**Background**

Sign makers, display builders and small furniture shops cut acrylic, plywood, leather and fabric from full trade sheets. They need an open flatbed CO2 laser cutter and engraver that takes a whole 1,220 x 2,440 mm sheet, and that a small firm can afford. Chiller, extraction fan and air pump stand beside it and are supplied separately.

**Goals**

- Working area 1,300 x 2,500 mm, beam power at least 130 W.
- Speed 1,000 mm/s across the sheet for engraving, 400 mm/s along it.
- Focus on the top of any sheet up to 30 mm thick.
- Cut parts true to 0.3 mm over a full sheet.
- Carry 150 kg of sheet, spread evenly, with no more than 2 mm of sag.
- Sheet height between 700 and 900 mm, for loading by hand.
- Scrap comes out at the front without tools. Mirrors can be cleaned without losing their alignment.

**Constraints**

- At most 3.7 m long, 2.2 m wide and 1.3 m high, everything included, to pass workshop gates and to be seen over.
- At most 1,400 kg. It is rolled into place on a level floor and then stands firm.
- 220 V, 50 Hz, single phase, from a 10 A circuit, loose units not counted.
- Connects to a 6 inch (152 mm) extraction hose, 8 mm water hoses and a 6 mm air hose.
- Smoky, dusty workshop, one or two shifts a day.
- Class 4 laser product to IEC 60825-1, used in a controlled room; electrical equipment to IEC 60204-1.
- 200 machines a year, at a works cost of no more than 9,000 euros each.
- The maker is a medium-sized machine builder with its own machining, fabrication, finishing and assembly. Foundries, moulders, extruders, electronics assemblers and motion-component dealers are within reach.

---

**Where the beam starts**

The cost aim settles the source. A metal RF tube of this power would eat most of 9,000 euros, so I take a sealed, water-cooled glass tube. The catalogue size above 130 W is 150 W, 80 mm across and 1,800 mm long.

The tube could lie still at the rear, with mirrors carrying the beam to a light gantry. The path would then change by 2,500 mm along the bed and 1,300 mm across it, and the spot and alignment would wander with it. If the tube rides on the gantry, only the 1,300 mm remains: from outlet to lens the path runs from about 0.67 to 1.97 m. The price is a heavy gantry, about 88 kg by my estimate, and one as wide as the body. The 2.2 m limit allows that.

The laser supply rides along too, so its 40 kV lead never flexes. The tube lies in two laminate cradles whose caps seat on them; only 5 mm foam liners, squeezed by 1.5 mm, press on the glass.

**Moving 88 kg with one motor**

I want 3 m/s² along the bed. With the head that is 89 kg x 3 = 267 N, and I allow 100 N for bellows, seals and cable chain. A 25 mm ballscrew 2.7 m long whips at about 450 rpm, and with a 10 mm lead it would need 2,400 rpm, so I use toothed belts.

Two motors would need two drivers and a way to keep them square. One 6.8 N m stepper with a cross shaft is cheaper. It drives through 20 and 60 teeth to 24-tooth pulleys of 19.1 mm pitch radius: 6.8 x 3 / 0.0191 = about 1,070 N at standstill. I count on half at speed, 530 N. One motor turn is 40 mm, so 400 mm/s is 600 rpm.

The reduction sits off centre, so the 20 mm shaft has 999 mm to the left pulley and 645 mm to the right. At 5 N m a side the difference in twist is 0.0014 rad, or 0.03 mm at the belts. The shaft is in two halves; loosening their clamp coupling squares the gantry.

The gantry is two 80 x 100 mm aluminium extrusions 60 mm apart, one for the head's rail, one for the tube. Over 1,580 mm between the feet they sag about 0.1 mm under the whole 88 kg. Four size 20 rail blocks carry it, rated 17.8 kN each, so life depends on dirt, not load. Hence the bellows over both rails.

Across the bed the head weighs about 1.35 kg. At 20 m/s² it needs 27 N, plus some 15 N for chain and seals. A 1.5 N m stepper, again through 3:1, gives 1.5 x 3 / 0.0239 = 188 N at standstill; I count on a third, 62 N. The remaining 20 N turns rotor and pulleys. At 50 mm a turn, 1,000 mm/s is 1,200 rpm. One size 15 rail and block, rated 11.4 kN, are enough for such forces.

A powered table or head would cost another axis. The lens barrel slides by hand in a sleeve, over 40 mm, under a thumb screw. The focus then lies from 3.5 mm below the blade tips to 36.5 mm above them.

**A frame that stays true**

Bolted profiles would save welding but leave many joints to work loose under a gantry that reverses all day. I weld the frame from steel tube: side beams 100 x 150 x 8 mm on legs 905 mm apart. Sag would allow far less, but the 8 mm wall takes threads directly, and the mass steadies the machine.

Welding pulls the beams out of line, so the rail seats are milled and tapped afterwards, with a 20.06 mm groove that locates the 20 mm rail. Hole patterns that span several members are drilled through templates after the last weld.

Four castors roll it. At about 1,200 kg each takes 300 kg on a level floor if they share it evenly; the 400 kg size leaves room for a heavier corner. Six screw feet then lift it off them.

**The bed and what falls through it**

Honeycomb would hold small scrap, which can then catch fire. I use 19 aluminium knife blades at 71 mm pitch, with tips at 800 mm, 2 mm above the bed frame. They lie loose in slots in four folded carriers.

Under 150 kg an inner carrier takes about 550 N over 1,310 mm. With a flat 50 x 25 mm tube welded in, and its section counted at the slots over the whole length, it sags about 1 mm; on the same count the angle alone would sag over three times as much, beyond the brief's 2 mm. Six hollow screws set the bed parallel to the rails.

Scrap slides down two hoppers, whose walls fall at 33 and 35 degrees, into a trunk with a long drawer. The same trunk draws the smoke down and out through a 152 mm duct. The drawer comes out between two front doors.

**Making 200 a year**

Castings and press tools would tie up money in patterns at this volume. Frame members are sawn tube; panels, covers and brackets are laser-cut and folded, with an inside radius of one thickness and flanges stopped short of corners. Shafts and optical parts are turned; feet, clamps and bearing block are milled from plate or bar. The crossbeams and blades are sawn from extrusions. Motors, rails, belts, chains and electronics are bought, except for a small interlock board of my own.

**Leads, water and the stop**

The bed stands 80 mm left of the body's middle. The wider strip on the right takes the cable chain and, below it, the electrical plate. The chain's trough is a pan with end walls and two drains, so most of a leak runs off behind the electrics. Its weak spot is the window in its floor, above the electrical plate, where hoses and leads come up: some water could fall through there. The plate therefore needs a drip-proof housing; whether its drivers stay cool in it has to be tested. A smaller chain under the gantry takes air and the pointer's lead to the head.

Two stop buttons lie in series, one on the console and one in the rear panel at the left, 620 mm above the floor; with the console's alone, the far corner would be 3.5 m from a stop. Either drops the contactor, and with it both drives and the beam; releasing it starts nothing. A separate chain of flow switch, lid switch, two door switches, remote socket, key switch and laser button must close, and be reset, before the tube can fire. The door switches stand on the front sill, 3 mm behind the doors; without them the tube could fire while someone reaches in for the drawer. Each door has its own, as the right one can be shut while the left stands open.

**Assembly and service**

Frame, castors and feet come first, then trunk, hoppers, electrics and bed. Rails, cross shaft and belts follow, then gantry, head and tube, then hoses and leads, panels, and last the blades. Each mirror sits on a plug that screws out between the adjusting screws, so cleaning leaves them alone. A hatch in the gantry's left end reaches the first two mirrors; the third needs the covers off.

An operator will lean on the console, say 300 N at its front edge. Its arm therefore bolts to a 12 mm plate on the side beam, not to the front panel alone.

**Check against the brief**

- Working area: met, 1,300 x 2,500 mm. Beam: met by the tube's 150 W rating.
- Speed: the ratios suit both; motor torque at speed is to be tested. The head needs 25 mm to reach 1,000 mm/s at 20 m/s², so full-speed engraving is about 1,250 mm wide.
- Sheet thickness: met, 36 mm.
- Accuracy of 0.3 mm: to be tested.
- Load and sag: about 1.3 mm estimated for blades and carriers together; to be tested.
- Sheet height: met, 800 mm.
- Scrap: met, but the drawer needs about 1.9 m of free floor in front.
- Mirror cleaning: the adjusting screws stay untouched; that the beam returns to its spot is to be tested.
- Size: met, 3,299 x 1,988 x 1,175 mm over screw heads.
- Mass: met, 1,200 kg. Rolling: not shown; with the gantry at the rear the corners differ, so each must be weighed on a level floor, and larger castors fitted if one passes 400 kg. On a bad floor two castors could carry nearly everything, so it mustn't be rolled there. Standing firm: met on six feet; the drive's 1,070 N can't shift 11,800 N of weight.
- Supply: not shown. 1,200 W / 220 V = 5.5 A leaves out the power factor; below 0.55 it passes 10 A. That and the switch-on surge must be measured, and supplies with power factor correction or a surge limiter fitted if need be.
- Hoses: met, with a 152 mm duct, 8 mm water barbs and a 6 mm air fitting.
- Dust and shifts: open. Bellows cover the long rails, but the side covers, the rear panel and the gantry's lid have bare slots. These need filters, the electrics' housing must keep dust out too, and the tube's maker must state its life.
- Standards: missed as it stands. Key, remote socket, lit laser button, manual reset and switches on both front doors are there, but no separate beam stop. A beam shutter must be added in the 65 mm between the tube's outlet and the first mirror; how it sheds the full 150 W has to be worked out. The lit button can be 3.1 m from the nozzle; beyond 2 m the gantry needs a warning lamp of its own. The lid and door switches are plain proximity types, which can fail closed; fail-safe ones must replace them. Switches on the mirror hatch and the gantry's front cover must join the laser's chain; their places, clear of beam and head, and their leads have to be worked out. There are two stop buttons, at the front right and the rear left, but no brake on the gantry, so the room's guarding matters. Pressure-sensitive edges along the gantry's front and rear must do what the buttons do. Against 100 N of drag alone, 89 kg coasts some 70 mm from 400 mm/s, but 140 mm against half of it; the drag must be measured, and the edges must give way further than the gantry coasts; a test must show whether it then still needs a brake.
- Cost: not costed; parts and hours must be priced against the 9,000 euros before release. The glass tube, single gantry motor, hand focus and untooled sheet metal serve it.

One more weak spot: the 12 mm water hoses bend at 55 mm radius in the chain, which is tight. Their life needs a cycling test.

The model that follows does not yet have the housing for the electrics, the shutter, the switches on the mirror hatch and the front cover, the fail-safe ones on lid and doors, or the gantry's lamp and edges. Each keeps someone from harm, so the machine can't be released to you until all of them are in.

design.py (build123d, millimetres) builds the pieces and their assembly, and ends with product, the parts list, where each made piece names the folder of its shop programs. Its other words: bodies: what moves as one, the first standing still; joins: how the copies of a body hold; joints: a tree, each at 0 in the pose drawn; couples: gears, screws, belts and cables; cables: drawn only; order: each copy with the way it comes from, and how far; show: about six seconds of the product at work; slings: cloth or cord fast to two bodies; carries: the load of its use; yearly: how many are made in a year; spec: the ratings, loads, sizes and flows of such a product; drives: what moves each axis; tools: tool points with their payload. Part 1 of 6:

FILE: design.py
"""Flatbed CO2 laser cutter, working area 1300 x 2500. x = 0 is the middle of the bed, y = 0 the front panel, z = 0 the floor."""

import math

from build123d import *


LEFT, RIGHT, FRONT, BACK, DOWN, UP = (-1, 0, 0), (1, 0, 0), (0, -1, 0), (0, 1, 0), (0, 0, -1), (0, 0, 1)
SIDES = (-1, 1)
ON, UNDER = (Align.CENTER, Align.CENTER, Align.MIN), (Align.CENTER, Align.CENTER, Align.MAX)

# Standard fasteners
PITCH = {3: 0.5, 4: 0.7, 5: 0.8, 6: 1, 8: 1.25, 10: 1.5, 16: 2}
CLEAR = {3: 3.4, 4: 4.5, 5: 5.5, 6: 6.6, 8: 9, 10: 11}
CAP_HEAD = {3: (5.5, 2.5), 4: (7, 3), 5: (8.5, 4), 6: (10, 5), 8: (13, 6), 10: (16, 8)}  # ISO 4762: head, key
BUTTON_HEAD = {3: (5.7, 1.65, 2), 4: (7.6, 2.2, 2.5), 5: (9.5, 2.75, 3)}  # ISO 7380: head, height, key
WASHER = {4: (4.3, 9, 0.8), 5: (5.3, 10, 1), 6: (6.4, 12, 1.6), 8: (8.4, 16, 1.6), 10: (10.5, 20, 2)}  # ISO 7089: bore, outside, thickness
SERRATED = {4: (4.3, 8, 0.5), 5: (5.3, 10, 0.6)}  # DIN 6798 A: bore, outside, thickness
CLINCH = {3: (4.2, 6.3, 1.5), 4: (5.4, 7.9, 2), 5: (6.4, 8.7, 2)}  # self-clinching nut: the sheet's hole, body, height
BEARING_BORE, BEARING_OD, BEARING_W, BEARING_RACE, BEARING_SHOULDER, BEARING_PRESS, BEARING_SLIP = 12, 24, 6, 15.8, 15, 0.01, 0.03  # 6901
X_BEARING_OD, X_BEARING_W, X_BEARING_RACE = 28, 8, 17.1  # 6001

# Travel, and where the axes stand
TRAVEL_X, TRAVEL_Y, FOCUS_RANGE = 1300, 2500, (-28, 12)
GANTRY_Y, GANTRY_Z, HEAD_X = 2720, 914, 55

# Body
BODY_X, BODY_MID, BODY_L = {-1: -905, 1: 1065}, 80, 2950
SKIRT_Z, SKIRT_CHAMFER, DECK_Z, UNDER_DECK = 63, 47, 820, 817.5
PANEL_T, COVER_T = 2, 1.5
DECK_W = {-1: 25, 1: 73}  # top flange of the side panels; the right one borders the chain's slot
CORNER_SCREW_Y, CORNER_SCREW_Z, CORNER_FLANGE = 19, (140, 460, 790), 30
SIDE_COVER_W, SIDE_COVER_Z, SIDE_WINDOW_W = 880, (160, 650), 820
DECK_SCREW_X = (-500, 0, 500)
HATCH_AT, HATCH_SIZE, HATCH_SCREWS = (125, 616), (550, 224), (574, 180)  # to the Y motor and the coupling

# Welded frame: tubes as width, height, wall, corner radius
BEAM_TUBE, LEG_TUBE, CROSS_TUBE, POST_TUBE, STRUT_TUBE = (100, 150, 8, 16), (100, 100, 8, 16), (100, 60, 8, 16), (40, 80, 4, 8), (40, 40, 4, 8)
BEAM_X, BEAM_Y = 740, (14, 2840)
BEAM_IN, BEAM_OUT, BEAM_UNDER = BEAM_X - BEAM_TUBE[0] / 2, BEAM_X + BEAM_TUBE[0] / 2, DECK_Z - BEAM_TUBE[1]
BAY_L = 905
STATION_Y = [75 + k * BAY_L for k in range(4)]
SILL_Z, STRUT_Z, POST_Z = (110, 210), 623, (114, 745)
STRUT_TOP = STRUT_Z + STRUT_TUBE[1] / 2
POST_IN = {s: BODY_X[s] - s * (PANEL_T + POST_TUBE[0]) for s in SIDES}
POST_SCREWS, COVER_SCREWS = [(s * 14, z) for s in SIDES for z in (135, 730)], [(s * 28, z) for s in SIDES for z in (190, 620)]
CROSS_Y, TIE_L = (75, 1350, 2625), BAY_L - LEG_TUBE[0]
PLATE_T, PAD_T, FOOT_PLATE_T, FOOT_IN = 12, 15, 20, 75
CASTOR_X, CASTOR_HOLES, CASTOR_D, CASTOR_TRAIL = 730, [(x, y) for x in (-45, 45) for y in (-28, 28)], 75, 20

# Bed
BED_W, BED_L, BED_Z, BED_TUBE = 1360, 2700, 748, (25, 50, 3, 4.5)
BED_SIDE_X, BED_IN = (BED_W - BED_TUBE[0]) / 2, BED_W / 2 - BED_TUBE[0]
BLADES, BLADE_PITCH, BLADE_T, BLADE_H, BLADE_TIP_Z = 19, 71, 4, 22, 800
BLADE_X = [(k - (BLADES - 1) / 2) * BLADE_PITCH for k in range(BLADES)]
CARRIER_Y, CARRIER_H, CARRIER_T = (25, 906, 1794, 2675), 48, 4
LEVEL_GAP, LEVEL_THREAD, LEVEL_L, LEVEL_FLATS, LEVEL_HEAD = 8, 16, 20, 22, 5  # the bed stands on six hollow screws, which set it parallel to the rails
CROSS_TOP = BED_Z - LEVEL_GAP

# Smoke hoppers and trunk
HOPPER_X, HOPPER_Y, HOPPER_KNEE_Z = 648, 583, 620
HOPPER_MID = [(a + b) / 2 for a, b in zip(CROSS_Y, CROSS_Y[1:])]
MOUTH_X, MOUTH_Y, MOUTH_Z, HOPPER_SCREW_Y, HOPPER_SCREW_X = 280, 250, 385, 608, (-550, 0, 550)  # the walls fall at 33 and 35 degrees
TRUNK_Y, TRUNK_W, TRUNK_TOP, TRUNK_FLANGE, TRUNK_SCREW_X, SLIDEWAY_Y = (430, 2330), 620, 383, 30, 328, 50
TRAY_T, TRAY_L, TRAY_H, TRAY_PLAY, TRAY_TAPER, TRAY_NOSE = 1.2, 1840, 60, 3, 15, 200  # play and taper count for each side
HANDLE_Z, HANDLE_SPAN, HANDLE_REACH, HANDLE_D, HANDLE_THREAD = 70, 128, 40, 10, 12
DUCT_D, DUCT_Z, DUCT_END = 152, 296, 2990  # takes a 6 inch exhaust hose

# Doors
OPENING_W, OPENING_Z, DOOR_GAP, DOOR_DEPTH, DOOR_SWING = 1452, (160, 650), 2, 18, {-1: 110, 1: 105}
DOOR_W, DOOR_Z = OPENING_W / 2 - 1.5 * DOOR_GAP, (OPENING_Z[0] + WASHER[6][2], OPENING_Z[1] - DOOR_GAP)
PIVOT_IN, PIVOT_Y, LUG_T, DOOR_PIN_HOLE = 11, 9, 12, 6.4
BOLT_X, BOLT_Z, BOLT_D, BOLT_HOLE, BOLT_KNOB_Z, BOLT_THROW, BOLT_KEEPER_T = -20, 167, 6, 8, 59, 12, 6  # inside the left door
PIVOT_X = {s: BODY_MID + s * (OPENING_W / 2 - DOOR_GAP - PIVOT_IN) for s in SIDES}
LATCH_X, LATCH_Z, LATCH_W, LATCH_L = 127, 394, 28, 90
LATCH_PIVOT, LATCH_SCREW, CAM_Y, CAM_T = 22, 39, 19, 5
CATCH_X, CATCH_Z, CATCH_SCREW = (30, 130), 185, 16
DOOR_SWITCH_X, DOOR_SWITCH_GAP, SWITCH_PAD_T = (-500, 500), 3, 8  # one behind each door, beside the tray's way
LABEL_X, LABEL_Z, LABEL_W, LABEL_H = -788, 609, 140, 200

# Way covers
WAY_X, CAP_W, CAP_Y, CAP_Z, CAP_T = 790, 212, -65, (803, 913), 3
CAP_SCREW_X, CAP_SCREW_Z, BELLOWS_SCREW_Z = 73, 757, 902
BELLOWS_W, BELLOWS_Z, PLEAT_SLANT, PLEATS, BELLOWS_FRAME_T = 204, (823, 912), 23, 80, 5
TAB_SCREW_X, TAB_SCREW_Z, TAB_W, DOUBLER_T = 30, 24, 80, 6
STIFFENER_T, STIFFENER_NOTCH = 0.5, (48, 70)  # in every second pleat

# Console: its sizes count from the lower rear edge
CONSOLE, CONSOLE_W = Pos(937, -70, 758), 218
CONSOLE_SIDE = [(-COVER_T, 189), (-92, 189), (-212, 102), (-212, 0), (-COVER_T, 0)]
SWITCH_X, SWITCH_Y, SWITCH_HOLE = (-80, -25, 30, 85), -46, 22.3  # 22 mm panel switches, IEC 60947-5-1
KEYPAD_W, KEYPAD_H, KEYPAD_CUT, KEYPAD_STUDS = 186, 116, (150, 90), [(x, y) for x in (-85, 85) for y in (-50, 50)]
STOP_DEPTH, BUTTON_DEPTH, SOCKET_DEPTH = 47, 35, 28
KEYS_Z, DISPLAY_AT, DISPLAY_SIZE, STOP_COLLAR = 4.5, (-27, 14), (70, 34), 8
CONSOLE_SCREWS, CONSOLE_FLOOR_T, CONSOLE_WINDOW = [(x, z) for x in (-80, 80) for z in (12, 177)], 3, (64, 64, 8)
ARM_X, ARM_Z, ARM_TUBE, ARM_STUB, ARM_BEND = 923, 594, (100, 100, 3, 6), 90, 74
ARM_FLANGE_T, ARM_FLANGE_W, ARM_FLANGE_Z, ARM_WAY = 6, 160, (532, 674), 60
ARM_SCREWS = [(-69, 664), (0, 664), (69, 664), (-69, 546), (69, 546)]

# Toothed belts: pitch, groove depth, pitch line over the pulley, back over the pitch line
HTD5, HTD3 = (5, 2.2, 0.57, 1.2), (3, 1.2, 0.38, 0.83)
Y_BELT_W, Y_GEAR_W, X_BELT_W, Y_TEETH, X_TEETH, MOTOR_TEETH, GEAR_TEETH = 25, 20, 15, 24, 50, 20, 60
Y_PITCH_R, X_PITCH_R = Y_TEETH * HTD5[0] / math.tau, X_TEETH * HTD3[0] / math.tau
Y_HUB, X_HUB, PULLEY_RIM = 10, 8, 2.5
Y_CENTRES, X_CENTRES = 120.8, 87.9  # for belts 450-5M and 300-3M

# Y axis
Y_RAIL_X, Y_RAIL_L, RAIL_PITCH, SEAT_W, SEAT_H, SEAT_Y = 750, 2770, 60, 40, 24, (84, 2864)
SEAT_SHOULDER, SEAT_GROOVE, SEAT_JOINT = 3, 20.06, 1
Y_RAIL_MID, SEAT_Z, SEAT_THREAD = sum(SEAT_Y) / 2, DECK_Z + SEAT_H, 13
Y_STOP_SCREWS, Y_STOP_Z, Y_BUFFER_Z = [(-11, -10), (11, -10)], (-23, 42), 33  # the gantry's feet meet the buffers 6 and 14 beyond the travel
RAIL20 = dict(w=20, h=17.5, hole=6, head=9.5, sink=8.5, screw=5, top=30, gap=4.6, block=(77.5, 44), pattern=(36, 32), deep=6)
RAIL15 = dict(w=15, h=15, hole=4.5, head=7.5, sink=5.3, screw=4, top=28, gap=4.3, block=(61.4, 34), pattern=(26, 26), deep=5)
Y_BLOCK_Y, Y_BUFFER, X_BUFFER = (-55, 55), (20, 6, 18), (15, 4, 10)  # buffers: diameter and length, thread, stud
PILLOW_H, PILLOW_BOLT, PILLOW_FOOT, INSERT_GRUB_Z, PILLOW_X = 33.3, 47.5, 14, 17, (-765, -130, 130, 765)  # UCP204
SHAFT_D, SHAFT_Y, SHAFT_Z, SHAFT_X = 20, BEAM_Y[1] + PAD_T + PILLOW_H, 680, (3, 837)
Y_BELT_X, Y_IDLER_Y, Y_GEAR_X = 822, 115, 177
KEY_W, KEY_L, KEY_DEPTH = 6, 20, 3.5  # DIN 6885
Y_MOTOR_X, Y_MOTOR_Z, Y_BRACKET_T, Y_BRACKET_SCREWS = 208, SHAFT_Z - Y_CENTRES, 6, (24, 72)
NEMA34 = dict(side=86, length=127, pitch=69.6, hole=6.5, flange=9, pilot=73, boss=2, shaft=14, reach=37)
NEMA23 = dict(side=56.4, length=76, pitch=47.14, hole=5.1, flange=5, pilot=38.1, boss=1.6, shaft=8, reach=30)
SLIDE_T, SLIDE_L, SLIDE_REACH, SLIDE_SLOT, SLIDE_SLOT_L, JACK_Y, TENSION_GAP, TENSION_L = 12, 90, 85, 22, 20, 12, 10, 30
TENSION_X = -(SLIDE_L + TENSION_L) / 2 - TENSION_GAP
TENSION_SCREWS = [TENSION_X - 7, TENSION_X + 7]
IDLER_W, IDLER_OFF, IDLER_FLOAT = 30, 5, 0.2
AXLE_L = IDLER_OFF + IDLER_W + IDLER_FLOAT
DRIVE_ARM_T, DRIVE_ARM_X, DRIVE_ARM_L = 6, (793, 860), 100
DRIVE_ARM_SCREWS = [(x, y) for x in (812, 838) for y in (-35, 35)]
Y_CLAMP = dict(length=100, width=50, thick=10, belt=Y_BELT_W, form=HTD5, groove=3, screw=5, pattern=(70, 37))
X_CLAMP = dict(length=60, width=36, thick=6, belt=X_BELT_W, form=HTD3, groove=2, screw=4, pattern=(44, 26))
SENSOR_W, SENSOR_HOLE, SENSOR_Y = 18, 5.25, (-6, 30)
Y_HOME = (2780, 738.5)  # it trips between the end of the travel and the buffer
Y_CHAIN = dict(width=88, height=35, wall=6.5, radius=55, pitch=46, low=1265, high=55, tongue=(40, 4), holes=[(-20, -25), (-20, 25)], screw=5)
Y_CHAIN_X, Y_CHAIN_Y, TROUGH_X, TROUGH_Y, TROUGH_H, TROUGH_SCREW_X, DROP_Y = 941, 1550, (866, 1015), (16, 1250, 2940), 77, (881, 1000), 1455
TROUGH_WINDOW, TRIM_T, TRIM_LIP, DRAIN_Y, DRAIN_D, KEY_WAY = (92, 70, 8), 1.5, 4, (2200, 2500), 18, 11
MAST_Y, MAST_T, MAST_W, MAST_SCREW_X, MAST_SCREW_Y = 40, 3, 48, 15, 80  # it leaves a finger's 25 to each edge of the slot
Y_CHAIN_TOP = STRUT_TOP + PANEL_T + 2 * Y_CHAIN["radius"] + Y_CHAIN["height"]

# Gantry: its sizes count from the middle between the two beams, at their underside
GANTRY = Pos(0, GANTRY_Y, GANTRY_Z)
GANTRY_X, BLUE_X = {-1: -912, 1: 1068}, 712
HOOD = [(238, 0), (238, 258), (-180, 258), (-230, 208), (-230, 51)]
HOOD_SPLIT_Y, STRIP_X, STRIP_T, HOOD_SCREW_X, HOOD_SCREW_Z = -150, (660, 740), 3, 672, 93
LID_SCREW_Y, LID_SCREW_Z = (-100, 180), 40
MIRROR_HATCH_AT, MIRROR_WINDOW, MIRROR_HATCH_SCREW = (-15, 170), (350, 110, 10), 187  # in the left end wall
CROSSBEAM_Y, CROSSBEAM_W, CROSSBEAM_H = 70, 80, 100
CROSSBEAM_WALL, CROSSBEAM_SIDE, CROSSBEAM_GUSSET, PORT_Y, PORT_Z = 8, 6, 10, 32.5, (8, 92)
GAP_Y, GANTRY_FACE = CROSSBEAM_Y - CROSSBEAM_W / 2, CROSSBEAM_Y + CROSSBEAM_W / 2
FOOT_W, FOOT_H, FOOT_BASE, FOOT_RIB, FOOT_LAND, FOOT_SCREW_Y, FOOT_THREAD = 146, 40, 15, 12, 3, 14, 14
FOOT_SCREW_X = (FOOT_W - FOOT_RIB) / 2
CHAIN_TRAY_X, CHAIN_TRAY_DEPTH, CHAIN_TRAY_SCREWS = 528, 48, [(x, y) for x in (-480, 0, 480) for y in (-48, 48)]

# X axis
X_RAIL_Y, X_RAIL_L, X_BELT_Y, X_IDLER_X, X_SHAFT_X, X_SHAFT_D = -90, 1430, -50, -740, 800, BEARING_BORE
CARRIAGE_Z, CARRIAGE_T = CROSSBEAM_H + RAIL15["top"], 8
X_SHAFT_Z = CARRIAGE_Z + CARRIAGE_T + 24.7
X_BLOCK_Y, X_BLOCK_W, X_BLOCK_WEB, X_BLOCK_SCREW, X_BLOCK_FOOT, X_BLOCK_SHOULDER, KEEPER_R, KEEPER_THREAD = (-104, -64), 90, 46, 36, 10, 2, 17, 10
X_FLAT_DEPTH, X_FLAT_W, MOTOR_FLAT = 0.8, 6, 0.5
X_GEAR_Y, X_MOTOR_X, X_MOTOR_Y, X_BRACKET_T, X_BRACKET_SCREWS = -124, X_SHAFT_X + X_CENTRES, -100, 4, [(47, 26), (77, 26)]
X_HOME, FLAG_X, FLAG_Y, FLAG_W, FLAG_T, FLAG_SCREW_X = (757, 92), (38, 97), 27, 16, 4, (44, 56)  # the switch trips between the end of the travel and the buffer
X_STOP_X, X_STOP_T, X_STOP_W, X_STOP_SCREWS, CARRIAGE_X = 719, 4, 30, [(20, -8), (20, 8)], (-50, 40)  # the carriage's plate meets the left buffer 4 and the right one 14 beyond the travel
X_BUFFER_Z = RAIL15["top"] + CARRIAGE_T / 2
X_CHAIN = dict(width=26, height=20, wall=4, radius=75, pitch=25, low=335, high=390, tongue=(30, 2), holes=[(-10, 0), (-22, 0)], screw=3)
X_CHAIN_X, CHAIN_END_X = 80, (45, 80)
CHAIN_END_SCREWS = (CHAIN_END_X[0] + 9, CHAIN_END_X[1] - 10)

# Beam path
TUBE_D, TUBE_X, BEAM_Z, MIRROR_X, LENS_Y = 80, (-770, 1030), 180, -835, -145
CRADLE_X, CRADLE_W, CRADLE_T, CRADLE_DROP, LINER_T, LINER_SQUEEZE = (-400, 660), 106, 16, 68, 5, 1.5
CRADLE_SCREW_Y, CRADLE_HOLD, CRADLE_FOOT, CRADLE_BRACKET_T = 48, (30, -59), (22, 14), 3
OPTICS_T, OPTICS_SCREWS = 8, [(x, s * CROSSBEAM_Y + y) for s in SIDES for x, y in ((-800, 20), (-882, -20))]
MIRROR_D, MIRROR_T, HOLDER_D, HOLDER_Z, HOLDER_WINDOW, HOLDER_RELIEF, PLUG_THREAD, PLUG_END = 25, 3, 50, (-12, 1), 23, -2.5, 27, -46
HOLDER_LAND, PLUG_KNOB, PUSH_HEAD = 0.3, 16, 10  # plug and mirror pass between the heads of the adjusting screws
MOUNT_Z, MOUNT_W, MOUNT_R, MOUNT_FOOT, SPRING_L, PUSH_SCREW_L = (-20, -16), 58, 19.5, (15, 14), 10, 16
SPRING_WIRE, SPRING_D, SPRING_FREE = 0.6, 5.2, 15
PUSH_HOLES, PULL_HOLES = ([(MOUNT_R * math.cos(math.radians(a + 120 * k)), MOUNT_R * math.sin(math.radians(a + 120 * k))) for k in range(3)] for a in (30, 90))
SUPPLY_X, SUPPLY_Y, SUPPLY_SIZE, SUPPLY_SCREWS = 425, 183.5, (350, 97, 243), [(x, y) for x in (-150, 150) for y in (-30, 30)]
SHELF_X, SHELF_SCREW_X, SHELF_SCREW_Z, LID_SWITCH, SHELF_EARTH = BLUE_X - 1, (-600, -200, 200, 620), 36, (630, 204.5), (160, 202.5)
GUARD_X, GUARD_Y, GUARD_TOP, GUARD_SCREWS = (BLUE_X, 1063), (16, 60), 252, [(760, 50), (1030, 50)]
GUARD_WINDOW_AT, GUARD_WINDOW = (946, 124), (76, 26, 6)

# Head: its sizes count from the lens axis, at the carriage's underside
HEAD = GANTRY * Pos(HEAD_X, LENS_Y, CARRIAGE_Z)
BARREL_D, BARREL_TOP, NOZZLE_DROP, NOZZLE_D = 24, 188, 210, 24
SLEEVE_L, SLEEVE_PILOT, SLEEVE_HOLES, THUMB_Z, STOP_Z = 84, 28, [(19.5, 0), (-9.75, 16.9), (-9.75, -16.9)], -74, -57
POINTER_D, POINTER_Z, POINTER_TILT, POINTER_EYE_L, FOCAL_LENGTH, FOCUS_SCREW_L = 8, 42, 30, 10, 63.5, 10
POINTER_EYE_D, PINCH_Y, PINCH_EAR, PINCH_SLIT = 14, 18, 5, 1.5
NOZZLE_TOP, LENS_Z, LENS_D, LENS_T, HOLDER_TOP, AIR_PORT_Z = 48, 56, 20, 2.5, 70, 30  # over the nozzle's tip
LEAD_WAY, AIR_WAY, WAY_D, HEAD_BRACKET_SCREWS = (-28, -17), (-26, 20), 9, [(84, -15), (84, 15)]

# Electrical plate: each unit's place along the bed, and its screws from its middle
BAY_T, BAY_Z, BAY_Y, BAY_H, BAY_SCREW_Z = 4, 410, (950, 1915), 376, (250, 570)
BAY_X = BEAM_OUT + BAY_T
DUCT_MID, WIRE_DUCT_L, WIRE_DUCT_Z, WIRE_DUCT_SCREWS = 1440, 810, (255, 565), (-350, 10, 350)
UNITS = {"Controller": (1120, [(y, z) for y in (-63, 63) for z in (-60, 60)]), "X driver": (1320, [(0, -65), (0, 65)]), "Y driver": (1400, [(0, -82), (0, 82)]),
         "Logic supply": (1490, [(-47, 30), (47, -30)]), "Motor supply": (1620, [(-63, 80), (63, -80)]), "Contactor": (1720, [(-15, 47), (15, -47)]),
         "Line filter": (1780, [(-18, 50), (18, -50)]), "Terminal strip": (1820, [(0, -56), (0, 56)])}
BOARD_Y, BOARD_SIZE, BOARD_T, BOARD_ENTRY, BOARD_COLUMNS, BOARD_HOLES, STANDOFF_H = 1250, (90, 90), 1.6, 43, (-30, -10, 10, 30), [(x, y) for x in (-40, 40) for y in (-26, 26)], 8
X_DRIVER, Y_DRIVER, LOGIC_SUPPLY, MOTOR_SUPPLY, EARTH = (36, 118, 76), (54, 150, 97), (82, 99), (115, 215), (1760, 505)
LUG_RING_T, LUG_L, LUG_BARREL, NUT_M5 = 0.8, 15, 4.5, (5, 8, 4.7)

# Rear panel, with the mains in a box under the deck, away from the water and the chain's slot, and the USB socket
FAN_AT, FAN_W, FAN_T, FAN_HOLES = (930, 430), 120, 25, [(x, z) for x in (-52.5, 52.5) for z in (-52.5, 52.5)]
REAR_EARTH, INLET_AT, BREAKER_AT, REMOTE_AT, KEY_SWITCH_AT, BREAKER_SCREW = (475, 400), (545, 400), (610, 400), (1005, 560), (945, 560), 33
MAINS_AT, MAINS_BOX, MAINS_EAR, MAINS_SCREWS = (550, 400), (200, 140, 100), 24, (226, 90)
MAINS_WINDOW_AT, MAINS_WINDOW = (50, 74), (50, 24, 6)
REAR_STOP_AT = (-600, 620)  # the second stop button, under the cross shaft
WATER_D, AIR_D, CLIP_T, CLIP_SCREW, USB_AT, FLOW_SWITCH_L = 12, 6, 1.2, 8, (230, 750), 40
HOSES = [(1000, WATER_D), (945, WATER_D), (890, AIR_D)]  # they lie in clips on the sills
WATER_IN_AT, WATER_OUT_AT, AIR_AT = ((x, SILL_Z[1] + CLIP_T + d / 2) for x, d in HOSES)
CLIP_SCREW_X = [x + d / 2 + CLIP_SCREW for x, d in HOSES]

# Lanes across the cable chain, and the clips on the gantry, whose screws stand in one row on the rear beam's back
LANES = {"water in": 971.5, "water out": 959, "mains": 948.5, "x motor": 941, "air": 934.5, "control": 928.5, "protection": 923.5, "lid": 919, "x home": 914.5, "pointer": 910}
LOOM_D, LEAD_D, CLIP_ROW_Z, INLET_CLIP_Y = 16, 4, 74, 88
HOSE_CLIP_X, LOOM_CLIP_X, LEAD_CLIP_X = (720, 450, 180, -90, -350, -610), (780, 540, 290), (60, -230, -520)
INLET_CLIP_SCREW = (LANES["water in"] + WATER_D / 2 + CLIP_SCREW, INLET_CLIP_Y)
HOME_CLIP_SCREW = (1025, 28)  # on the front beam's face


# Features that many pieces share

def at(point, way=UP, x=None):
    """The place of a piece whose own z points along way."""
    return Plane(point, x_dir=x, z_dir=way).location


def seats(points, way):
    return [at(p, way) for p in points]


def grid(length, width):
    return [(x * length / 2, y * width / 2) for x in SIDES for y in SIDES]


def row(length):
    """A profile rail's screws, from its middle."""
    count = int((length - 14) // RAIL_PITCH) + 1
    return [(k - (count - 1) / 2) * RAIL_PITCH for k in range(count)]


def block(x, y, z, mode=Mode.ADD):
    with Locations((sum(x) / 2, sum(y) / 2, sum(z) / 2)):
        Box(abs(x[1] - x[0]), abs(y[1] - y[0]), abs(z[1] - z[0]), mode=mode)


def pegs(points, way, d, height):
    with Locations(*seats(points, way)):
        Cylinder(d / 2, height, align=ON)


def holes(points, face, d, depth):
    """Holes into a face that looks along face."""
    with Locations(*seats(points, face)):
        Cylinder(d / 2, depth, align=UNDER, mode=Mode.SUBTRACT)


def blind_threads(points, face, d, depth):
    holes(points, face, d, depth)
    holes(points, face, round(d - PITCH[d], 1), depth + 3 * PITCH[d])


def slots(points, face, along, d, length, depth):
    with BuildSketch(*[Plane(p, x_dir=along, z_dir=face) for p in points]) as cut:
        SlotOverall(length, d)
    extrude(cut.sketch, amount=depth, dir=-Vector(face), mode=Mode.SUBTRACT)


def windows(points, face, along, length, width, radius, depth):
    with BuildSketch(*[Plane(p, x_dir=along, z_dir=face) for p in points]) as cut:
        RectangleRounded(length, width, radius)
    extrude(cut.sketch, amount=depth, dir=-Vector(face), mode=Mode.SUBTRACT)


def outline(corners, radius=0):
    with BuildSketch() as sketch:
        area = sum(a[0] * b[1] - a[1] * b[0] for a, b in zip(corners, [*corners[1:], corners[0]]))
        Polygon(*(corners if area > 0 else corners[::-1]), align=None)
        if radius:
            fillet(sketch.vertices(), radius)
    return sketch.sketch


def beside(path, gap):
    """The path, moved to its left."""
    lefts = [Vector(a[1] - b[1], b[0] - a[0]).normalized() for a, b in zip(path, path[1:])]
    moved = [Vector(p) + (u + v) * (gap / (1 + u.dot(v))) for p, u, v in zip(path, [lefts[0], *lefts], [*lefts, lefts[-1]])]
    return [(p.X, p.Y) for p in moved]


def folded(path, t):
    """The section of a folded sheet that lies to the left of path; every bend has an inside radius of one thickness."""
    other = beside(path, t)
    with BuildSketch() as section:
        Polygon(*path, *other[::-1], align=None)
        for a, b, c, inner in zip(path, path[1:], path[2:], other[1:]):
            left_turn = (b[0] - a[0]) * (c[1] - b[1]) > (b[1] - a[1]) * (c[0] - b[0])
            for corner, radius in ((b, 2 * t if left_turn else t), (inner, t if left_turn else 2 * t)):
                fillet(section.vertices().sort_by_distance((*corner, 0))[0], radius)
    return section.sketch


def flange(start, end, out, fold, depth, t):
    """A square flange on the edge from start to end of a sheet's outer face; it stands two thicknesses further out."""
    edge = Vector(end) - Vector(start)
    plane = Plane(start, x_dir=out, z_dir=Vector(out).cross(Vector(fold)))
    extrude(plane * folded([(-t, 0), (2 * t, 0), (2 * t, depth)], t), amount=edge.length, dir=edge)


def tube(size):
    width, height, wall, radius = size
    with BuildSketch() as section:
        RectangleRounded(width, height, radius)
        RectangleRounded(width - 2 * wall, height - 2 * wall, radius - wall, mode=Mode.SUBTRACT)
    return section.sketch


def turned(profile):
    """Revolves (radius, height) corners about z."""
    revolve(Plane.XZ * outline(profile), Axis.Z)


def hexagon(flats, z, height, mode=Mode.ADD):
    with BuildSketch(Plane.XY.offset(z)) as sketch:
        RegularPolygon(flats / 2, 6, major_radius=False)
    extrude(sketch.sketch, amount=height, mode=mode)


# Places that several pieces hang on
SLOPE_TOP, SLOPE_FOOT = (Vector(0, *p) for p in CONSOLE_SIDE[1:3])
KEYPAD = at((SLOPE_TOP + SLOPE_FOOT) / 2, Vector(RIGHT).cross(SLOPE_TOP - SLOPE_FOOT), RIGHT)
MIRRORS = [GANTRY * at((MIRROR_X, CROSSBEAM_Y, BEAM_Z), (1, -1, 0), (1, 1, 0)), GANTRY * at((MIRROR_X, LENS_Y, BEAM_Z), (1, 1, 0), (-1, 1, 0)),
           HEAD * at((0, 0, BEAM_Z - CARRIAGE_Z), (-1, 0, -1), FRONT)]
STAND_H = BEAM_Z - CROSSBEAM_H - OPTICS_T
IDLER_SCREWS = [-SLIDE_SLOT, SLIDE_SLOT, *TENSION_SCREWS]
JACK_KEYS = [(BEAM_OUT + SLIDE_T / 2, SHAFT_Z + SLIDE_REACH + s * JACK_Y) for s in SIDES]
CROSS_Z, BED_CROSS_Z = (top - CROSS_TUBE[1] / 2 for top in (BED_Z, CROSS_TOP))
POINTER_AIM = Vector(UP).rotate(Axis.X, POINTER_TILT)
POINTER_EYE = at((0, (POINTER_Z + FOCAL_LENGTH - LENS_Z) * POINTER_AIM.Y / POINTER_AIM.Z, POINTER_Z), POINTER_AIM, RIGHT)  # its axis meets the focus
POINTER_GRUB = POINTER_EYE.position + (POINTER_EYE_D / 2, 0, 0)


# Welded frame

def side_beam(side):
    width, height, wall, _ = BEAM_TUBE
    mid_z = DECK_Z - height / 2
    with BuildPart() as beam:
        extrude(Plane.XZ * tube(BEAM_TUBE), amount=BEAM_Y[0] - BEAM_Y[1])
        holes([(side * width / 2, Y_IDLER_Y + y - BEAM_Y[0], SHAFT_Z + SLIDE_REACH - mid_z) for y in IDLER_SCREWS], (side, 0, 0), 6, wall)
        if side > 0:
            holes([(width / 2, Y_HOME[0] + s * SENSOR_HOLE - BEAM_Y[0], Y_HOME[1] - mid_z) for s in SIDES], RIGHT, 3, wall)
    return beam.part


def make_left_side_beam():
    return side_beam(-1)


def make_right_side_beam():
    return side_beam(1)


def make_leg():
    with BuildPart() as leg:
        extrude(tube(LEG_TUBE), amount=BEAM_UNDER - SILL_Z[1])
    return leg.part


def make_bay_leg():
    with BuildPart() as leg:
        add(make_leg())
        holes([(LEG_TUBE[0] / 2, 0, z - SILL_Z[1]) for z in BAY_SCREW_Z], RIGHT, 5, LEG_TUBE[2])
    return leg.part


def sill():
    extrude(Plane.YZ.offset(POST_IN[-1]) * tube(LEG_TUBE), amount=POST_IN[1] - POST_IN[-1])


def castor_holes():
    holes([(BODY_MID + s * CASTOR_X + x, y, -LEG_TUBE[1] / 2) for s in SIDES for x, y in CASTOR_HOLES], DOWN, 8, LEG_TUBE[2])


def clip_holes():
    holes([(x, 0, LEG_TUBE[1] / 2) for x in CLIP_SCREW_X], UP, 4, LEG_TUBE[2])


def make_rear_sill():
    with BuildPart() as bar:
        sill()
        castor_holes()
        clip_holes()
    return bar.part


def make_front_sill():
    with BuildPart() as bar:
        sill()
        castor_holes()
        holes([(x + s * CATCH_SCREW, -LEG_TUBE[0] / 2, CATCH_Z - sum(SILL_Z) / 2) for x in CATCH_X for s in SIDES], FRONT, 3, LEG_TUBE[2])
    return bar.part


def make_middle_sill():
    with BuildPart() as bar:
        sill()
        clip_holes()
        holes([(s * TRUNK_SCREW_X, 0, LEG_TUBE[1] / 2) for s in SIDES], UP, 5, LEG_TUBE[2])
    return bar.part


def tie(foot_y):
    with BuildPart() as bar:
        extrude(Plane.XZ * tube(LEG_TUBE), amount=TIE_L / 2, both=True)
        holes([(0, foot_y, -LEG_TUBE[1] / 2)], DOWN, 20, LEG_TUBE[2])
    return bar.part


def make_end_tie():
    return tie(FOOT_IN - TIE_L / 2)


def make_middle_tie():
    return tie(0)


def cross_member(hoppers):
    _, height, wall, _ = CROSS_TUBE
    hopper_y = HOPPER_MID[0] - HOPPER_SCREW_Y - CROSS_Y[0]
    with BuildPart() as bar:
        extrude(Plane.YZ * tube(CROSS_TUBE), amount=BEAM_IN, both=True)
        holes([(s * BED_SIDE_X, 0, height / 2) for s in SIDES], UP, LEVEL_THREAD, wall)
        holes([(s * BED_SIDE_X, 0, -height / 2) for s in SIDES], DOWN, 6, wall)
        holes([(x, s * hopper_y, height / 2) for x in HOPPER_SCREW_X for s in hoppers], UP, 5, wall)
    return bar.part


def make_end_cross_member():
    return cross_member([1])


def make_middle_cross_member():
    return cross_member(SIDES)


def make_drive_cross_member():
    width, height, wall, _ = CROSS_TUBE
    with BuildPart() as bar:
        extrude(Plane.YZ * tube(CROSS_TUBE), amount=BEAM_IN, both=True)
        holes([(x, 0, height / 2) for x in DECK_SCREW_X], UP, 4, wall)
        holes([(Y_MOTOR_X + x, width / 2, 0) for x in Y_BRACKET_SCREWS], BACK, 8, wall)
    return bar.part


def make_post():
    with BuildPart() as post:
        extrude(tube(POST_TUBE), amount=POST_Z[1] - POST_Z[0])
        holes([(POST_TUBE[0] / 2, y, z - POST_Z[0]) for y, z in POST_SCREWS + COVER_SCREWS], RIGHT, 4, POST_TUBE[2])
    return post.part


def make_left_strut():
    with BuildPart() as strut:
        extrude(Plane.YZ * tube(STRUT_TUBE), amount=POST_IN[-1] + BEAM_OUT)
    return strut.part


def make_right_strut():
    with BuildPart() as strut:
        extrude(Plane.YZ * tube(STRUT_TUBE), amount=POST_IN[1] - BEAM_OUT)
        holes([(x - BEAM_OUT, 0, STRUT_TUBE[1] / 2) for x in TROUGH_SCREW_X], UP, 4, STRUT_TUBE[2])
    return strut.part


def make_rail_seat():
    """Half the length of a seat, from the rail's middle. Its groove locates a size 20 profile rail; it is milled and tapped after welding."""
    end = SEAT_Y[1] - Y_RAIL_MID
    with BuildPart() as seat:
        block((-SEAT_W / 2, SEAT_W / 2), (SEAT_JOINT / 2, end), (-SEAT_H, SEAT_SHOULDER))
        block((-SEAT_GROOVE / 2, SEAT_GROOVE / 2), (0, end), (0, SEAT_SHOULDER), Mode.SUBTRACT)
        blind_threads([(0, y, 0) for y in row(Y_RAIL_L) if y > 0], UP, 5, SEAT_THREAD)
        blind_threads([(x, end, z) for x, z in Y_STOP_SCREWS], BACK, 6, SEAT_THREAD)
    return seat.part


END_PLATE_X = WAY_X + CAP_SCREW_X + 17


def end_plate(corners):
    """Shuts a side beam's front end, and takes the end cap's screws."""
    extrude(Plane.XZ * outline([(END_PLATE_X, UNDER_DECK), (BEAM_IN, UNDER_DECK), (BEAM_IN, BEAM_UNDER), *corners]), amount=PLATE_T)
    holes([(WAY_X + s * CAP_SCREW_X, 0, CAP_SCREW_Z) for s in SIDES], BACK, 4, PLATE_T)
    holes([(x, 0, z) for x, z in JACK_KEYS], BACK, KEY_WAY, PLATE_T)  # the key's way to the jack screws


def make_left_end_plate():
    with BuildPart() as plate:
        end_plate([(BEAM_OUT, BEAM_UNDER), (END_PLATE_X, BEAM_UNDER + 60)])
    return plate.part


def make_right_end_plate():
    """Reaches down behind the front panel, and carries the console's arm."""
    left, right, low = ARM_X - ARM_FLANGE_W / 2 - 8, ARM_X + ARM_FLANGE_W / 2 + 8, ARM_FLANGE_Z[0] - 7
    with BuildPart() as plate:
        end_plate([(left, BEAM_UNDER), (left, low), (right, low), (right, ARM_FLANGE_Z[1] + 16)])
        holes([(ARM_X, 0, ARM_Z)], BACK, ARM_WAY, PLATE_T)
        holes([(ARM_X + x, 0, z) for x, z in ARM_SCREWS], BACK, 5, PLATE_T)
    return plate.part


def make_bearing_pad():
    with BuildPart() as pad:
        with BuildSketch():
            RectangleRounded(50, 130, 4)
        extrude(amount=PAD_T)
        holes([(0, s * PILLOW_BOLT, PAD_T) for s in SIDES], UP, 10, PAD_T)
    return pad.part


def make_switch_pad():
    """Welded on the front sill, it carries a door's switch out over the sill's round edge; its origin is between the switch's screws."""
    with BuildPart() as pad:
        block((-12, 12), (-36, 6), (-SWITCH_PAD_T, 0))
        holes([(s * SENSOR_HOLE, 0, 0) for s in SIDES], UP, 3, SWITCH_PAD_T)
    return pad.part


def make_foot_plate():
    with BuildPart() as plate:
        with BuildSketch():
            RectangleRounded(64, 80, 4)
            Circle(16 / 2, mode=Mode.SUBTRACT)
        extrude(amount=-FOOT_PLATE_T)
    return plate.part


# Bed

def make_bed_end():
    with BuildPart() as bar:
        extrude(Plane.YZ * tube(BED_TUBE), amount=BED_W / 2, both=True)
    return bar.part


def make_bed_side():
    width, height, wall, _ = BED_TUBE
    with BuildPart() as bar:
        extrude(Plane.XZ * tube(BED_TUBE), amount=BED_L / 2 - width, both=True)
        holes([(0, y - BED_L / 2, height / 2) for y in CROSS_Y], UP, 12, wall)
        holes([(0, y - BED_L / 2, -height / 2) for y in CROSS_Y], DOWN, CLEAR[6], wall)
    return bar.part


def make_blade_carrier():
    slot_depth = BED_Z + CARRIER_H - (BLADE_TIP_Z - BLADE_H)
    with BuildPart() as carrier:
        extrude(Plane.YZ * folded([(0, CARRIER_H), (0, 0), (45, 0)], CARRIER_T), amount=BED_IN, both=True)
        with Locations(*[(x, 0, CARRIER_H) for x in BLADE_X]):
            Box(BLADE_T + 0.4, 2 * CARRIER_T, slot_depth, align=UNDER, mode=Mode.SUBTRACT)
    return carrier.part


def make_carrier_tube():
    """Lies flat in an inner carrier's angle, under the blades."""
    with BuildPart() as bar:
        extrude(Plane.YZ * Rot(0, 0, 90) * tube(BED_TUBE), amount=BED_IN, both=True)
    return bar.part


BLADE_SECTION = [(-BLADE_T / 2, 0), (BLADE_T / 2, 0), (BLADE_T / 2, BLADE_H - 4), (0.6, BLADE_H), (-0.6, BLADE_H), (-BLADE_T / 2, BLADE_H - 4)]


def make_blade():
    with BuildPart() as blade:
        extrude(Plane.XZ * outline(BLADE_SECTION), amount=BED_L / 2 - BED_TUBE[0] - 1, both=True)
    return blade.part


# Smoke extraction

def hopper_wall(reach, half, mouth, mouth_half, lip):
    """One wall of a hopper, reach from the hopper's middle; heights count from the mouth. Its inside edges meet those of its neighbours."""
    knee, rim = HOPPER_KNEE_Z - MOUTH_Z, CROSS_TOP + PANEL_T - MOUTH_Z
    slope = Plane((0, mouth, 0), x_dir=RIGHT, z_dir=(0, -knee, reach - mouth))
    run = math.hypot(reach - mouth, knee)
    with BuildPart() as wall:
        extrude(Plane.YZ * folded([(reach + lip, rim), (reach, rim), (reach, knee), (mouth, 0)], PANEL_T), amount=half - 4, both=True)
        block((-half, half), (reach, reach + PANEL_T), (knee + 6, rim - 8))
        for s in SIDES:
            extrude(slope * outline([(s * mouth_half, 0), (s * half, run), (s * half, -1), (s * mouth_half, -1)]), amount=PANEL_T + 1, both=True, mode=Mode.SUBTRACT)
    return wall.part


def make_hopper_end():
    with BuildPart() as wall:
        add(hopper_wall(HOPPER_Y, HOPPER_X, MOUTH_Y, MOUTH_X, 37))
        holes([(x, HOPPER_SCREW_Y, CROSS_TOP + PANEL_T - MOUTH_Z) for x in HOPPER_SCREW_X], UP, CLEAR[5], PANEL_T)
    return wall.part


def make_hopper_side():
    return hopper_wall(HOPPER_X, HOPPER_Y, MOUTH_X, MOUTH_Y, 38)


# The trunk under the hoppers, with its duct and its tray

def trunk_screws(z):
    return [(s * TRUNK_SCREW_X, y - TRUNK_Y[0], z) for s in SIDES for y in STATION_Y[1:3]]


TRUNK_H = TRUNK_TOP - SILL_Z[1]


def make_trunk_floor():
    """It reaches forward onto the front sill, as a slideway for the tray."""
    with BuildPart() as floor:
        block((-TRUNK_W / 2 - TRUNK_FLANGE, TRUNK_W / 2 + TRUNK_FLANGE), (SLIDEWAY_Y - TRUNK_Y[0], TRUNK_Y[1] - TRUNK_Y[0]), (0, PANEL_T))
        holes(trunk_screws(PANEL_T), UP, CLEAR[5], PANEL_T)
    return floor.part


def make_trunk_hood():
    x, foot = TRUNK_W / 2, 2 * PANEL_T
    with BuildPart() as hood:
        extrude(Plane.XZ * folded([(x + TRUNK_FLANGE, foot), (x, foot), (x, TRUNK_H), (-x, TRUNK_H), (-x, foot), (-x - TRUNK_FLANGE, foot)], PANEL_T), amount=TRUNK_Y[0] - TRUNK_Y[1])
        windows([(0, y - TRUNK_Y[0], TRUNK_H) for y in HOPPER_MID], UP, RIGHT, 2 * MOUTH_X + 6, 2 * MOUTH_Y + 6, 3, PANEL_T)
        holes(trunk_screws(foot), UP, CLEAR[5], PANEL_T)
    return hood.part


def make_trunk_end():
    with BuildPart() as end:
        with BuildSketch(Plane.XZ):
            with Locations((0, TRUNK_H / 2)):
                RectangleRounded(TRUNK_W, TRUNK_H, 2 * PANEL_T)
        extrude(amount=-PANEL_T)
        holes([(0, 0, DUCT_Z - SILL_Z[1])], FRONT, DUCT_D - 3 * PANEL_T, PANEL_T)
    return end.part


def make_exhaust_duct():
    with BuildPart() as duct:
        with BuildSketch():
            Circle(DUCT_D / 2)
            Circle(DUCT_D / 2 - PANEL_T, mode=Mode.SUBTRACT)
        extrude(amount=DUCT_END - TRUNK_Y[1] - PANEL_T)
    return duct.part


def make_debris_tray():
    """The ends of its side walls are bent in, and so find the trunk's mouth; its front wall covers the mouth and carries the handle."""
    t, front, margin = TRAY_T, TRUNK_H + 7, 4
    half, knee = TRUNK_W / 2 - PANEL_T - TRAY_PLAY, TRAY_L - TRAY_NOSE
    root, nose, side_end = half - 2 * t, half - TRAY_TAPER, knee - 2 * margin
    with BuildPart() as tray:
        extrude(Plane.YZ * folded([(TRAY_L - margin, 0), (TRAY_L, 0), (TRAY_L, TRAY_H)], t), amount=nose, both=True)
        extrude(Plane.YZ * folded([(-t, front), (-t, 0), (margin, 0)], t), amount=root, both=True)
        block((-TRUNK_W / 2, TRUNK_W / 2), (-t, 0), (margin, front))
        extrude(outline([(s * x, y) for s in SIDES for x, y in [(root, margin), (root, knee), (nose, TRAY_L - margin)][::s]]), amount=t)
        for s in SIDES:
            flange((s * root, margin, 0), (s * root, side_end, 0), (s, 0, 0), UP, TRAY_H, t)
            extrude(Pos(0, 0, margin) * folded([(s * half, side_end), (s * half, knee), (s * nose, TRAY_L - 2 * t)][::s], t), amount=TRAY_H - margin, dir=UP)
        holes([(s * HANDLE_SPAN / 2, -t, HANDLE_Z) for s in SIDES], FRONT, CLEAR[5], t)
    return tray.part


# Panels

def end_panel(top, depth):
    """Front or rear panel, seen from the front; depth is the top flange's, and its sign the way the flanges fold."""
    t, fold = PANEL_T, (0, math.copysign(1, depth), 0)
    left, right = BODY_X[-1] + 3 * t, BODY_X[1] - 3 * t
    low, knee, shoulder, edge, cheek = SKIRT_Z + 2 * t, SKIRT_Z + SKIRT_CHAMFER, UNDER_DECK, top - 2 * t, WAY_X - CAP_W / 2
    chamfer_in, lip = knee - low - 1, BED_W / 2 - 2
    face = [(left + chamfer_in, low), (right - chamfer_in, low), (right, knee), (right, shoulder), (cheek, shoulder), (cheek, edge - t), (lip, edge - t), (lip, edge),
            (-lip, edge), (-lip, edge - t), (-cheek, edge - t), (-cheek, shoulder), (left, shoulder), (left, knee)]
    with BuildPart() as panel:
        extrude(Plane.XZ * outline(face), amount=t, dir=fold)
        flange((-lip, 0, edge), (lip, 0, edge), UP, fold, abs(depth), t)
        flange((left + 70, 0, low), (right - 70, 0, low), DOWN, fold, 22, t)
        for s, x in ((-1, left), (1, right)):
            flange((x, 0, knee + 6), (x, 0, shoulder - 3), (s, 0, 0), fold, CORNER_FLANGE, t)
            holes([(x + s * 2 * t, fold[1] * CORNER_SCREW_Y, z) for z in CORNER_SCREW_Z], (s, 0, 0), CLINCH[4][0], t)
        holes([(s * WAY_X + k * CAP_SCREW_X, 0, CAP_SCREW_Z) for s in SIDES for k in SIDES], (0, -fold[1], 0), CLEAR[4], t)
    return panel.part


def make_front_panel():
    with BuildPart() as panel:
        add(end_panel(BED_Z - 2, 22))
        windows([(BODY_MID, 0, sum(OPENING_Z) / 2)], FRONT, RIGHT, OPENING_W, OPENING_Z[1] - OPENING_Z[0], 1, PANEL_T)
        holes([(s * x, 0, z) for s in SIDES for x, z in JACK_KEYS], FRONT, 7, PANEL_T)  # behind the end caps
        holes([(ARM_X + x, 0, z) for x, z in ARM_SCREWS], FRONT, CLEAR[5], PANEL_T)
        holes([(ARM_X, 0, ARM_Z)], FRONT, ARM_WAY + 6, PANEL_T)
    return panel.part


def make_rear_panel():
    """Its top flange is the deck over the cross shaft."""
    def rear(places, d):
        holes([(x, 0, z) for x, z in places], BACK, d, PANEL_T)
    with BuildPart() as panel:
        add(end_panel(BED_Z + PANEL_T, BED_L + 2 - BODY_L))
        holes([(x, STATION_Y[3] - BODY_L, BED_Z + PANEL_T) for x in DECK_SCREW_X], UP, CLEAR[4], PANEL_T)
        rear([(0, DUCT_Z)], DUCT_D + 4)
        windows([(HATCH_AT[0], 0, HATCH_AT[1])], BACK, RIGHT, *HATCH_SIZE, 10, PANEL_T)
        rear([(HATCH_AT[0] + x, HATCH_AT[1] + z) for x, z in grid(*HATCH_SCREWS)], CLINCH[4][0])
        rear([(MAINS_AT[0] + x, MAINS_AT[1] + z) for x, z in grid(*MAINS_SCREWS)], CLEAR[4])
        rear([REAR_EARTH], CLEAR[5])
        rear([INLET_AT], 30.3)
        rear([KEY_SWITCH_AT, REAR_STOP_AT], SWITCH_HOLE)
        rear([REMOTE_AT, WATER_IN_AT, WATER_OUT_AT, AIR_AT], 16.3)
        rear([(BREAKER_AT[0], BREAKER_AT[1] + s * BREAKER_SCREW) for s in SIDES], CLEAR[3])
        windows([(BREAKER_AT[0], 0, BREAKER_AT[1])], BACK, RIGHT, 37, 46, 1, PANEL_T)
        rear([(FAN_AT[0] + x, FAN_AT[1] + z) for x, z in FAN_HOLES], CLEAR[4])
        for z in range(-50, 51, 10):
            slots([(FAN_AT[0], 0, FAN_AT[1] + z)], BACK, RIGHT, 6, round(2 * math.sqrt(57 ** 2 - z ** 2)), PANEL_T)
    return panel.part


def make_rear_cover():
    """Lies over the hatch."""
    with BuildPart() as cover:
        with BuildSketch():
            RectangleRounded(HATCH_SCREWS[0] + 20, HATCH_SIZE[1] + 24, 8)
        extrude(amount=COVER_T)
        holes([(x, y, 0) for x, y in grid(*HATCH_SCREWS)], DOWN, CLEAR[4], COVER_T)
    return cover.part


def make_mains_box():
    """Covers the inlet, the breaker and the earth stud from inside; its leads leave downward, and y is up."""
    t, (width, height, depth) = COVER_T, MAINS_BOX
    x, y = width / 2, height / 2 - 2 * t
    with BuildPart() as box:
        extrude(Plane.XZ * folded([(x + MAINS_EAR, t), (x, t), (x, depth), (-x, depth), (-x, t), (-x - MAINS_EAR, t)], t), amount=y, both=True)
        for s in SIDES:
            flange((3 * t - x, s * y, depth), (x - 3 * t, s * y, depth), (0, s, 0), DOWN, depth, t)
            block((-x, x), (s * (y + t), s * height / 2), (0, depth - 4 * t))
        windows([(MAINS_WINDOW_AT[0], -height / 2, MAINS_WINDOW_AT[1])], FRONT, RIGHT, *MAINS_WINDOW, t)
        holes([(u, v, 0) for u, v in grid(*MAINS_SCREWS)], DOWN, CLINCH[4][0], t)
    return box.part


def make_cap_doubler():
    """Welded inside the rear panel, it takes a rear cap's screws."""
    with BuildPart() as plate:
        with BuildSketch():
            RectangleRounded(2 * CAP_SCREW_X + 30, 40, 3)
        extrude(amount=DOUBLER_T)
        holes([(s * CAP_SCREW_X, 0, 0) for s in SIDES], DOWN, 4, DOUBLER_T)
    return plate.part


BAY_MID = [y + BAY_L / 2 for y in STATION_Y[:3]]
SIDE_COVER_HOLES = [(math.copysign(BAY_L / 2, y) - y, z - sum(SIDE_COVER_Z) / 2) for y, z in COVER_SCREWS]


FRONT_SPAN, REAR_SPAN = (0, STATION_Y[2] - 0.5), (STATION_Y[2] + 0.5, BODY_L)

def side_panel(side, span):
    """Side wall with its chamfered skirt and its deck, in two lengths that meet on a post."""
    path = [(-SKIRT_CHAMFER - 25, SKIRT_Z), (-SKIRT_CHAMFER, SKIRT_Z), (0, SKIRT_Z + SKIRT_CHAMFER), (0, DECK_Z), (-DECK_W[side], DECK_Z)]
    path = path + [(-DECK_W[side], DECK_Z - 20)] if side > 0 else [(-x, z) for x, z in path[::-1]]
    face = (side, 0, 0)
    with BuildPart() as panel:
        extrude(Plane.XZ.offset(-span[0]) * folded(path, PANEL_T), amount=span[0] - span[1])
        if side > 0:  # the lip stops short of the front and rear panels
            for y in ((0, CORNER_FLANGE), (BODY_L - CORNER_FLANGE, BODY_L)):
                block((-DECK_W[side] - 1, 2 * PANEL_T - DECK_W[side]), y, (DECK_Z - 21, DECK_Z), Mode.SUBTRACT)
            holes([(0, *USB_AT)], face, 22.3, PANEL_T)
        windows([(0, y, sum(SIDE_COVER_Z) / 2) for y in BAY_MID], face, BACK, SIDE_WINDOW_W, SIDE_COVER_Z[1] - SIDE_COVER_Z[0] + 3, 1, PANEL_T)
        holes([(0, y + dy, z) for y in STATION_Y for dy, z in POST_SCREWS + COVER_SCREWS], face, CLEAR[4], PANEL_T)
        holes([(0, y, z) for y in (CORNER_SCREW_Y, BODY_L - CORNER_SCREW_Y) for z in CORNER_SCREW_Z], face, CLEAR[4], PANEL_T)
    return panel.part


def make_left_front_side():
    return side_panel(-1, FRONT_SPAN)


def make_left_rear_side():
    return side_panel(-1, REAR_SPAN)


def make_right_front_side():
    return side_panel(1, FRONT_SPAN)


def make_right_rear_side():
    return side_panel(1, REAR_SPAN)


def make_side_cover():
    """Vented; its flanges drop into the side panel's window."""
    t, half = COVER_T, (SIDE_COVER_Z[1] - SIDE_COVER_Z[0]) / 2 - 2 * COVER_T
    with BuildPart() as cover:
        with BuildSketch():
            RectangleRounded(SIDE_COVER_W, 2 * half, 5)
        extrude(amount=t)
        for s in SIDES:
            flange((5 - SIDE_WINDOW_W / 2, s * half, t), (SIDE_WINDOW_W / 2 - 5, s * half, t), (0, s, 0), DOWN, 16, t)
        holes([(x, y, t) for x, y in SIDE_COVER_HOLES], UP, CLEAR[4], t)
        slots([(x, y, t) for x in (-110, 0, 110) for y in range(-170, -89, 20)], UP, RIGHT, 7, 90, t)
    return cover.part


def door(side):
    """A shallow pan; its origin is on the hinge's axis."""
    t, height = COVER_T, DOOR_Z[1] - DOOR_Z[0]
    left, right = sorted((side * (PIVOT_IN - 2 * t), side * (PIVOT_IN - DOOR_W + 2 * t)))
    low, high, y = 2 * t, height - 2 * t, -PIVOT_Y
    with BuildPart() as pan:
        block((left, right), (y, y + t), (low, high))
        for x, out in ((left, LEFT), (right, RIGHT)):
            flange((x, y, low + 0.5), (x, y, high - 0.5), out, BACK, DOOR_DEPTH, t)
        for z, out in ((low, DOWN), (high, UP)):
            flange((left + 0.5, y, z), (right - 0.5, y, z), out, BACK, DOOR_DEPTH, t)
        holes([(0, 0, 0)], DOWN, DOOR_PIN_HOLE, t)
        holes([(0, 0, height)], UP, DOOR_PIN_HOLE, t)
    return pan.part


def make_left_door():
    with BuildPart() as pan:
        add(door(-1))
        holes([(BOLT_X - PIVOT_X[-1], 0, 0)], DOWN, BOLT_HOLE, COVER_T)
    return pan.part


def make_right_door():
    x, z = LATCH_X - PIVOT_X[1], LATCH_Z - DOOR_Z[0]
    with BuildPart() as pan:
        add(door(1))
        windows([(x, -PIVOT_Y, z)], FRONT, RIGHT, 21, 67, 1, COVER_T)
        holes([(x, -PIVOT_Y, z + s * LATCH_SCREW) for s in SIDES], FRONT, CLEAR[3], COVER_T)
    return pan.part


def door_lug(t, hole):
    """Welded behind the front panel, at the edge of the opening."""
    with BuildPart() as lug:
        extrude(outline([(-16, PANEL_T - PIVOT_Y), (16, PANEL_T - PIVOT_Y), (16, 4), (9, 11), (-9, 11), (-16, 4)]), amount=t)
        holes([(0, 0, t)], UP, hole, t)
    return lug.part


def make_hinge_lug():
    return door_lug(LUG_T, 5)


def make_bolt_keeper():
    return door_lug(BOLT_KEEPER_T, BOLT_HOLE)
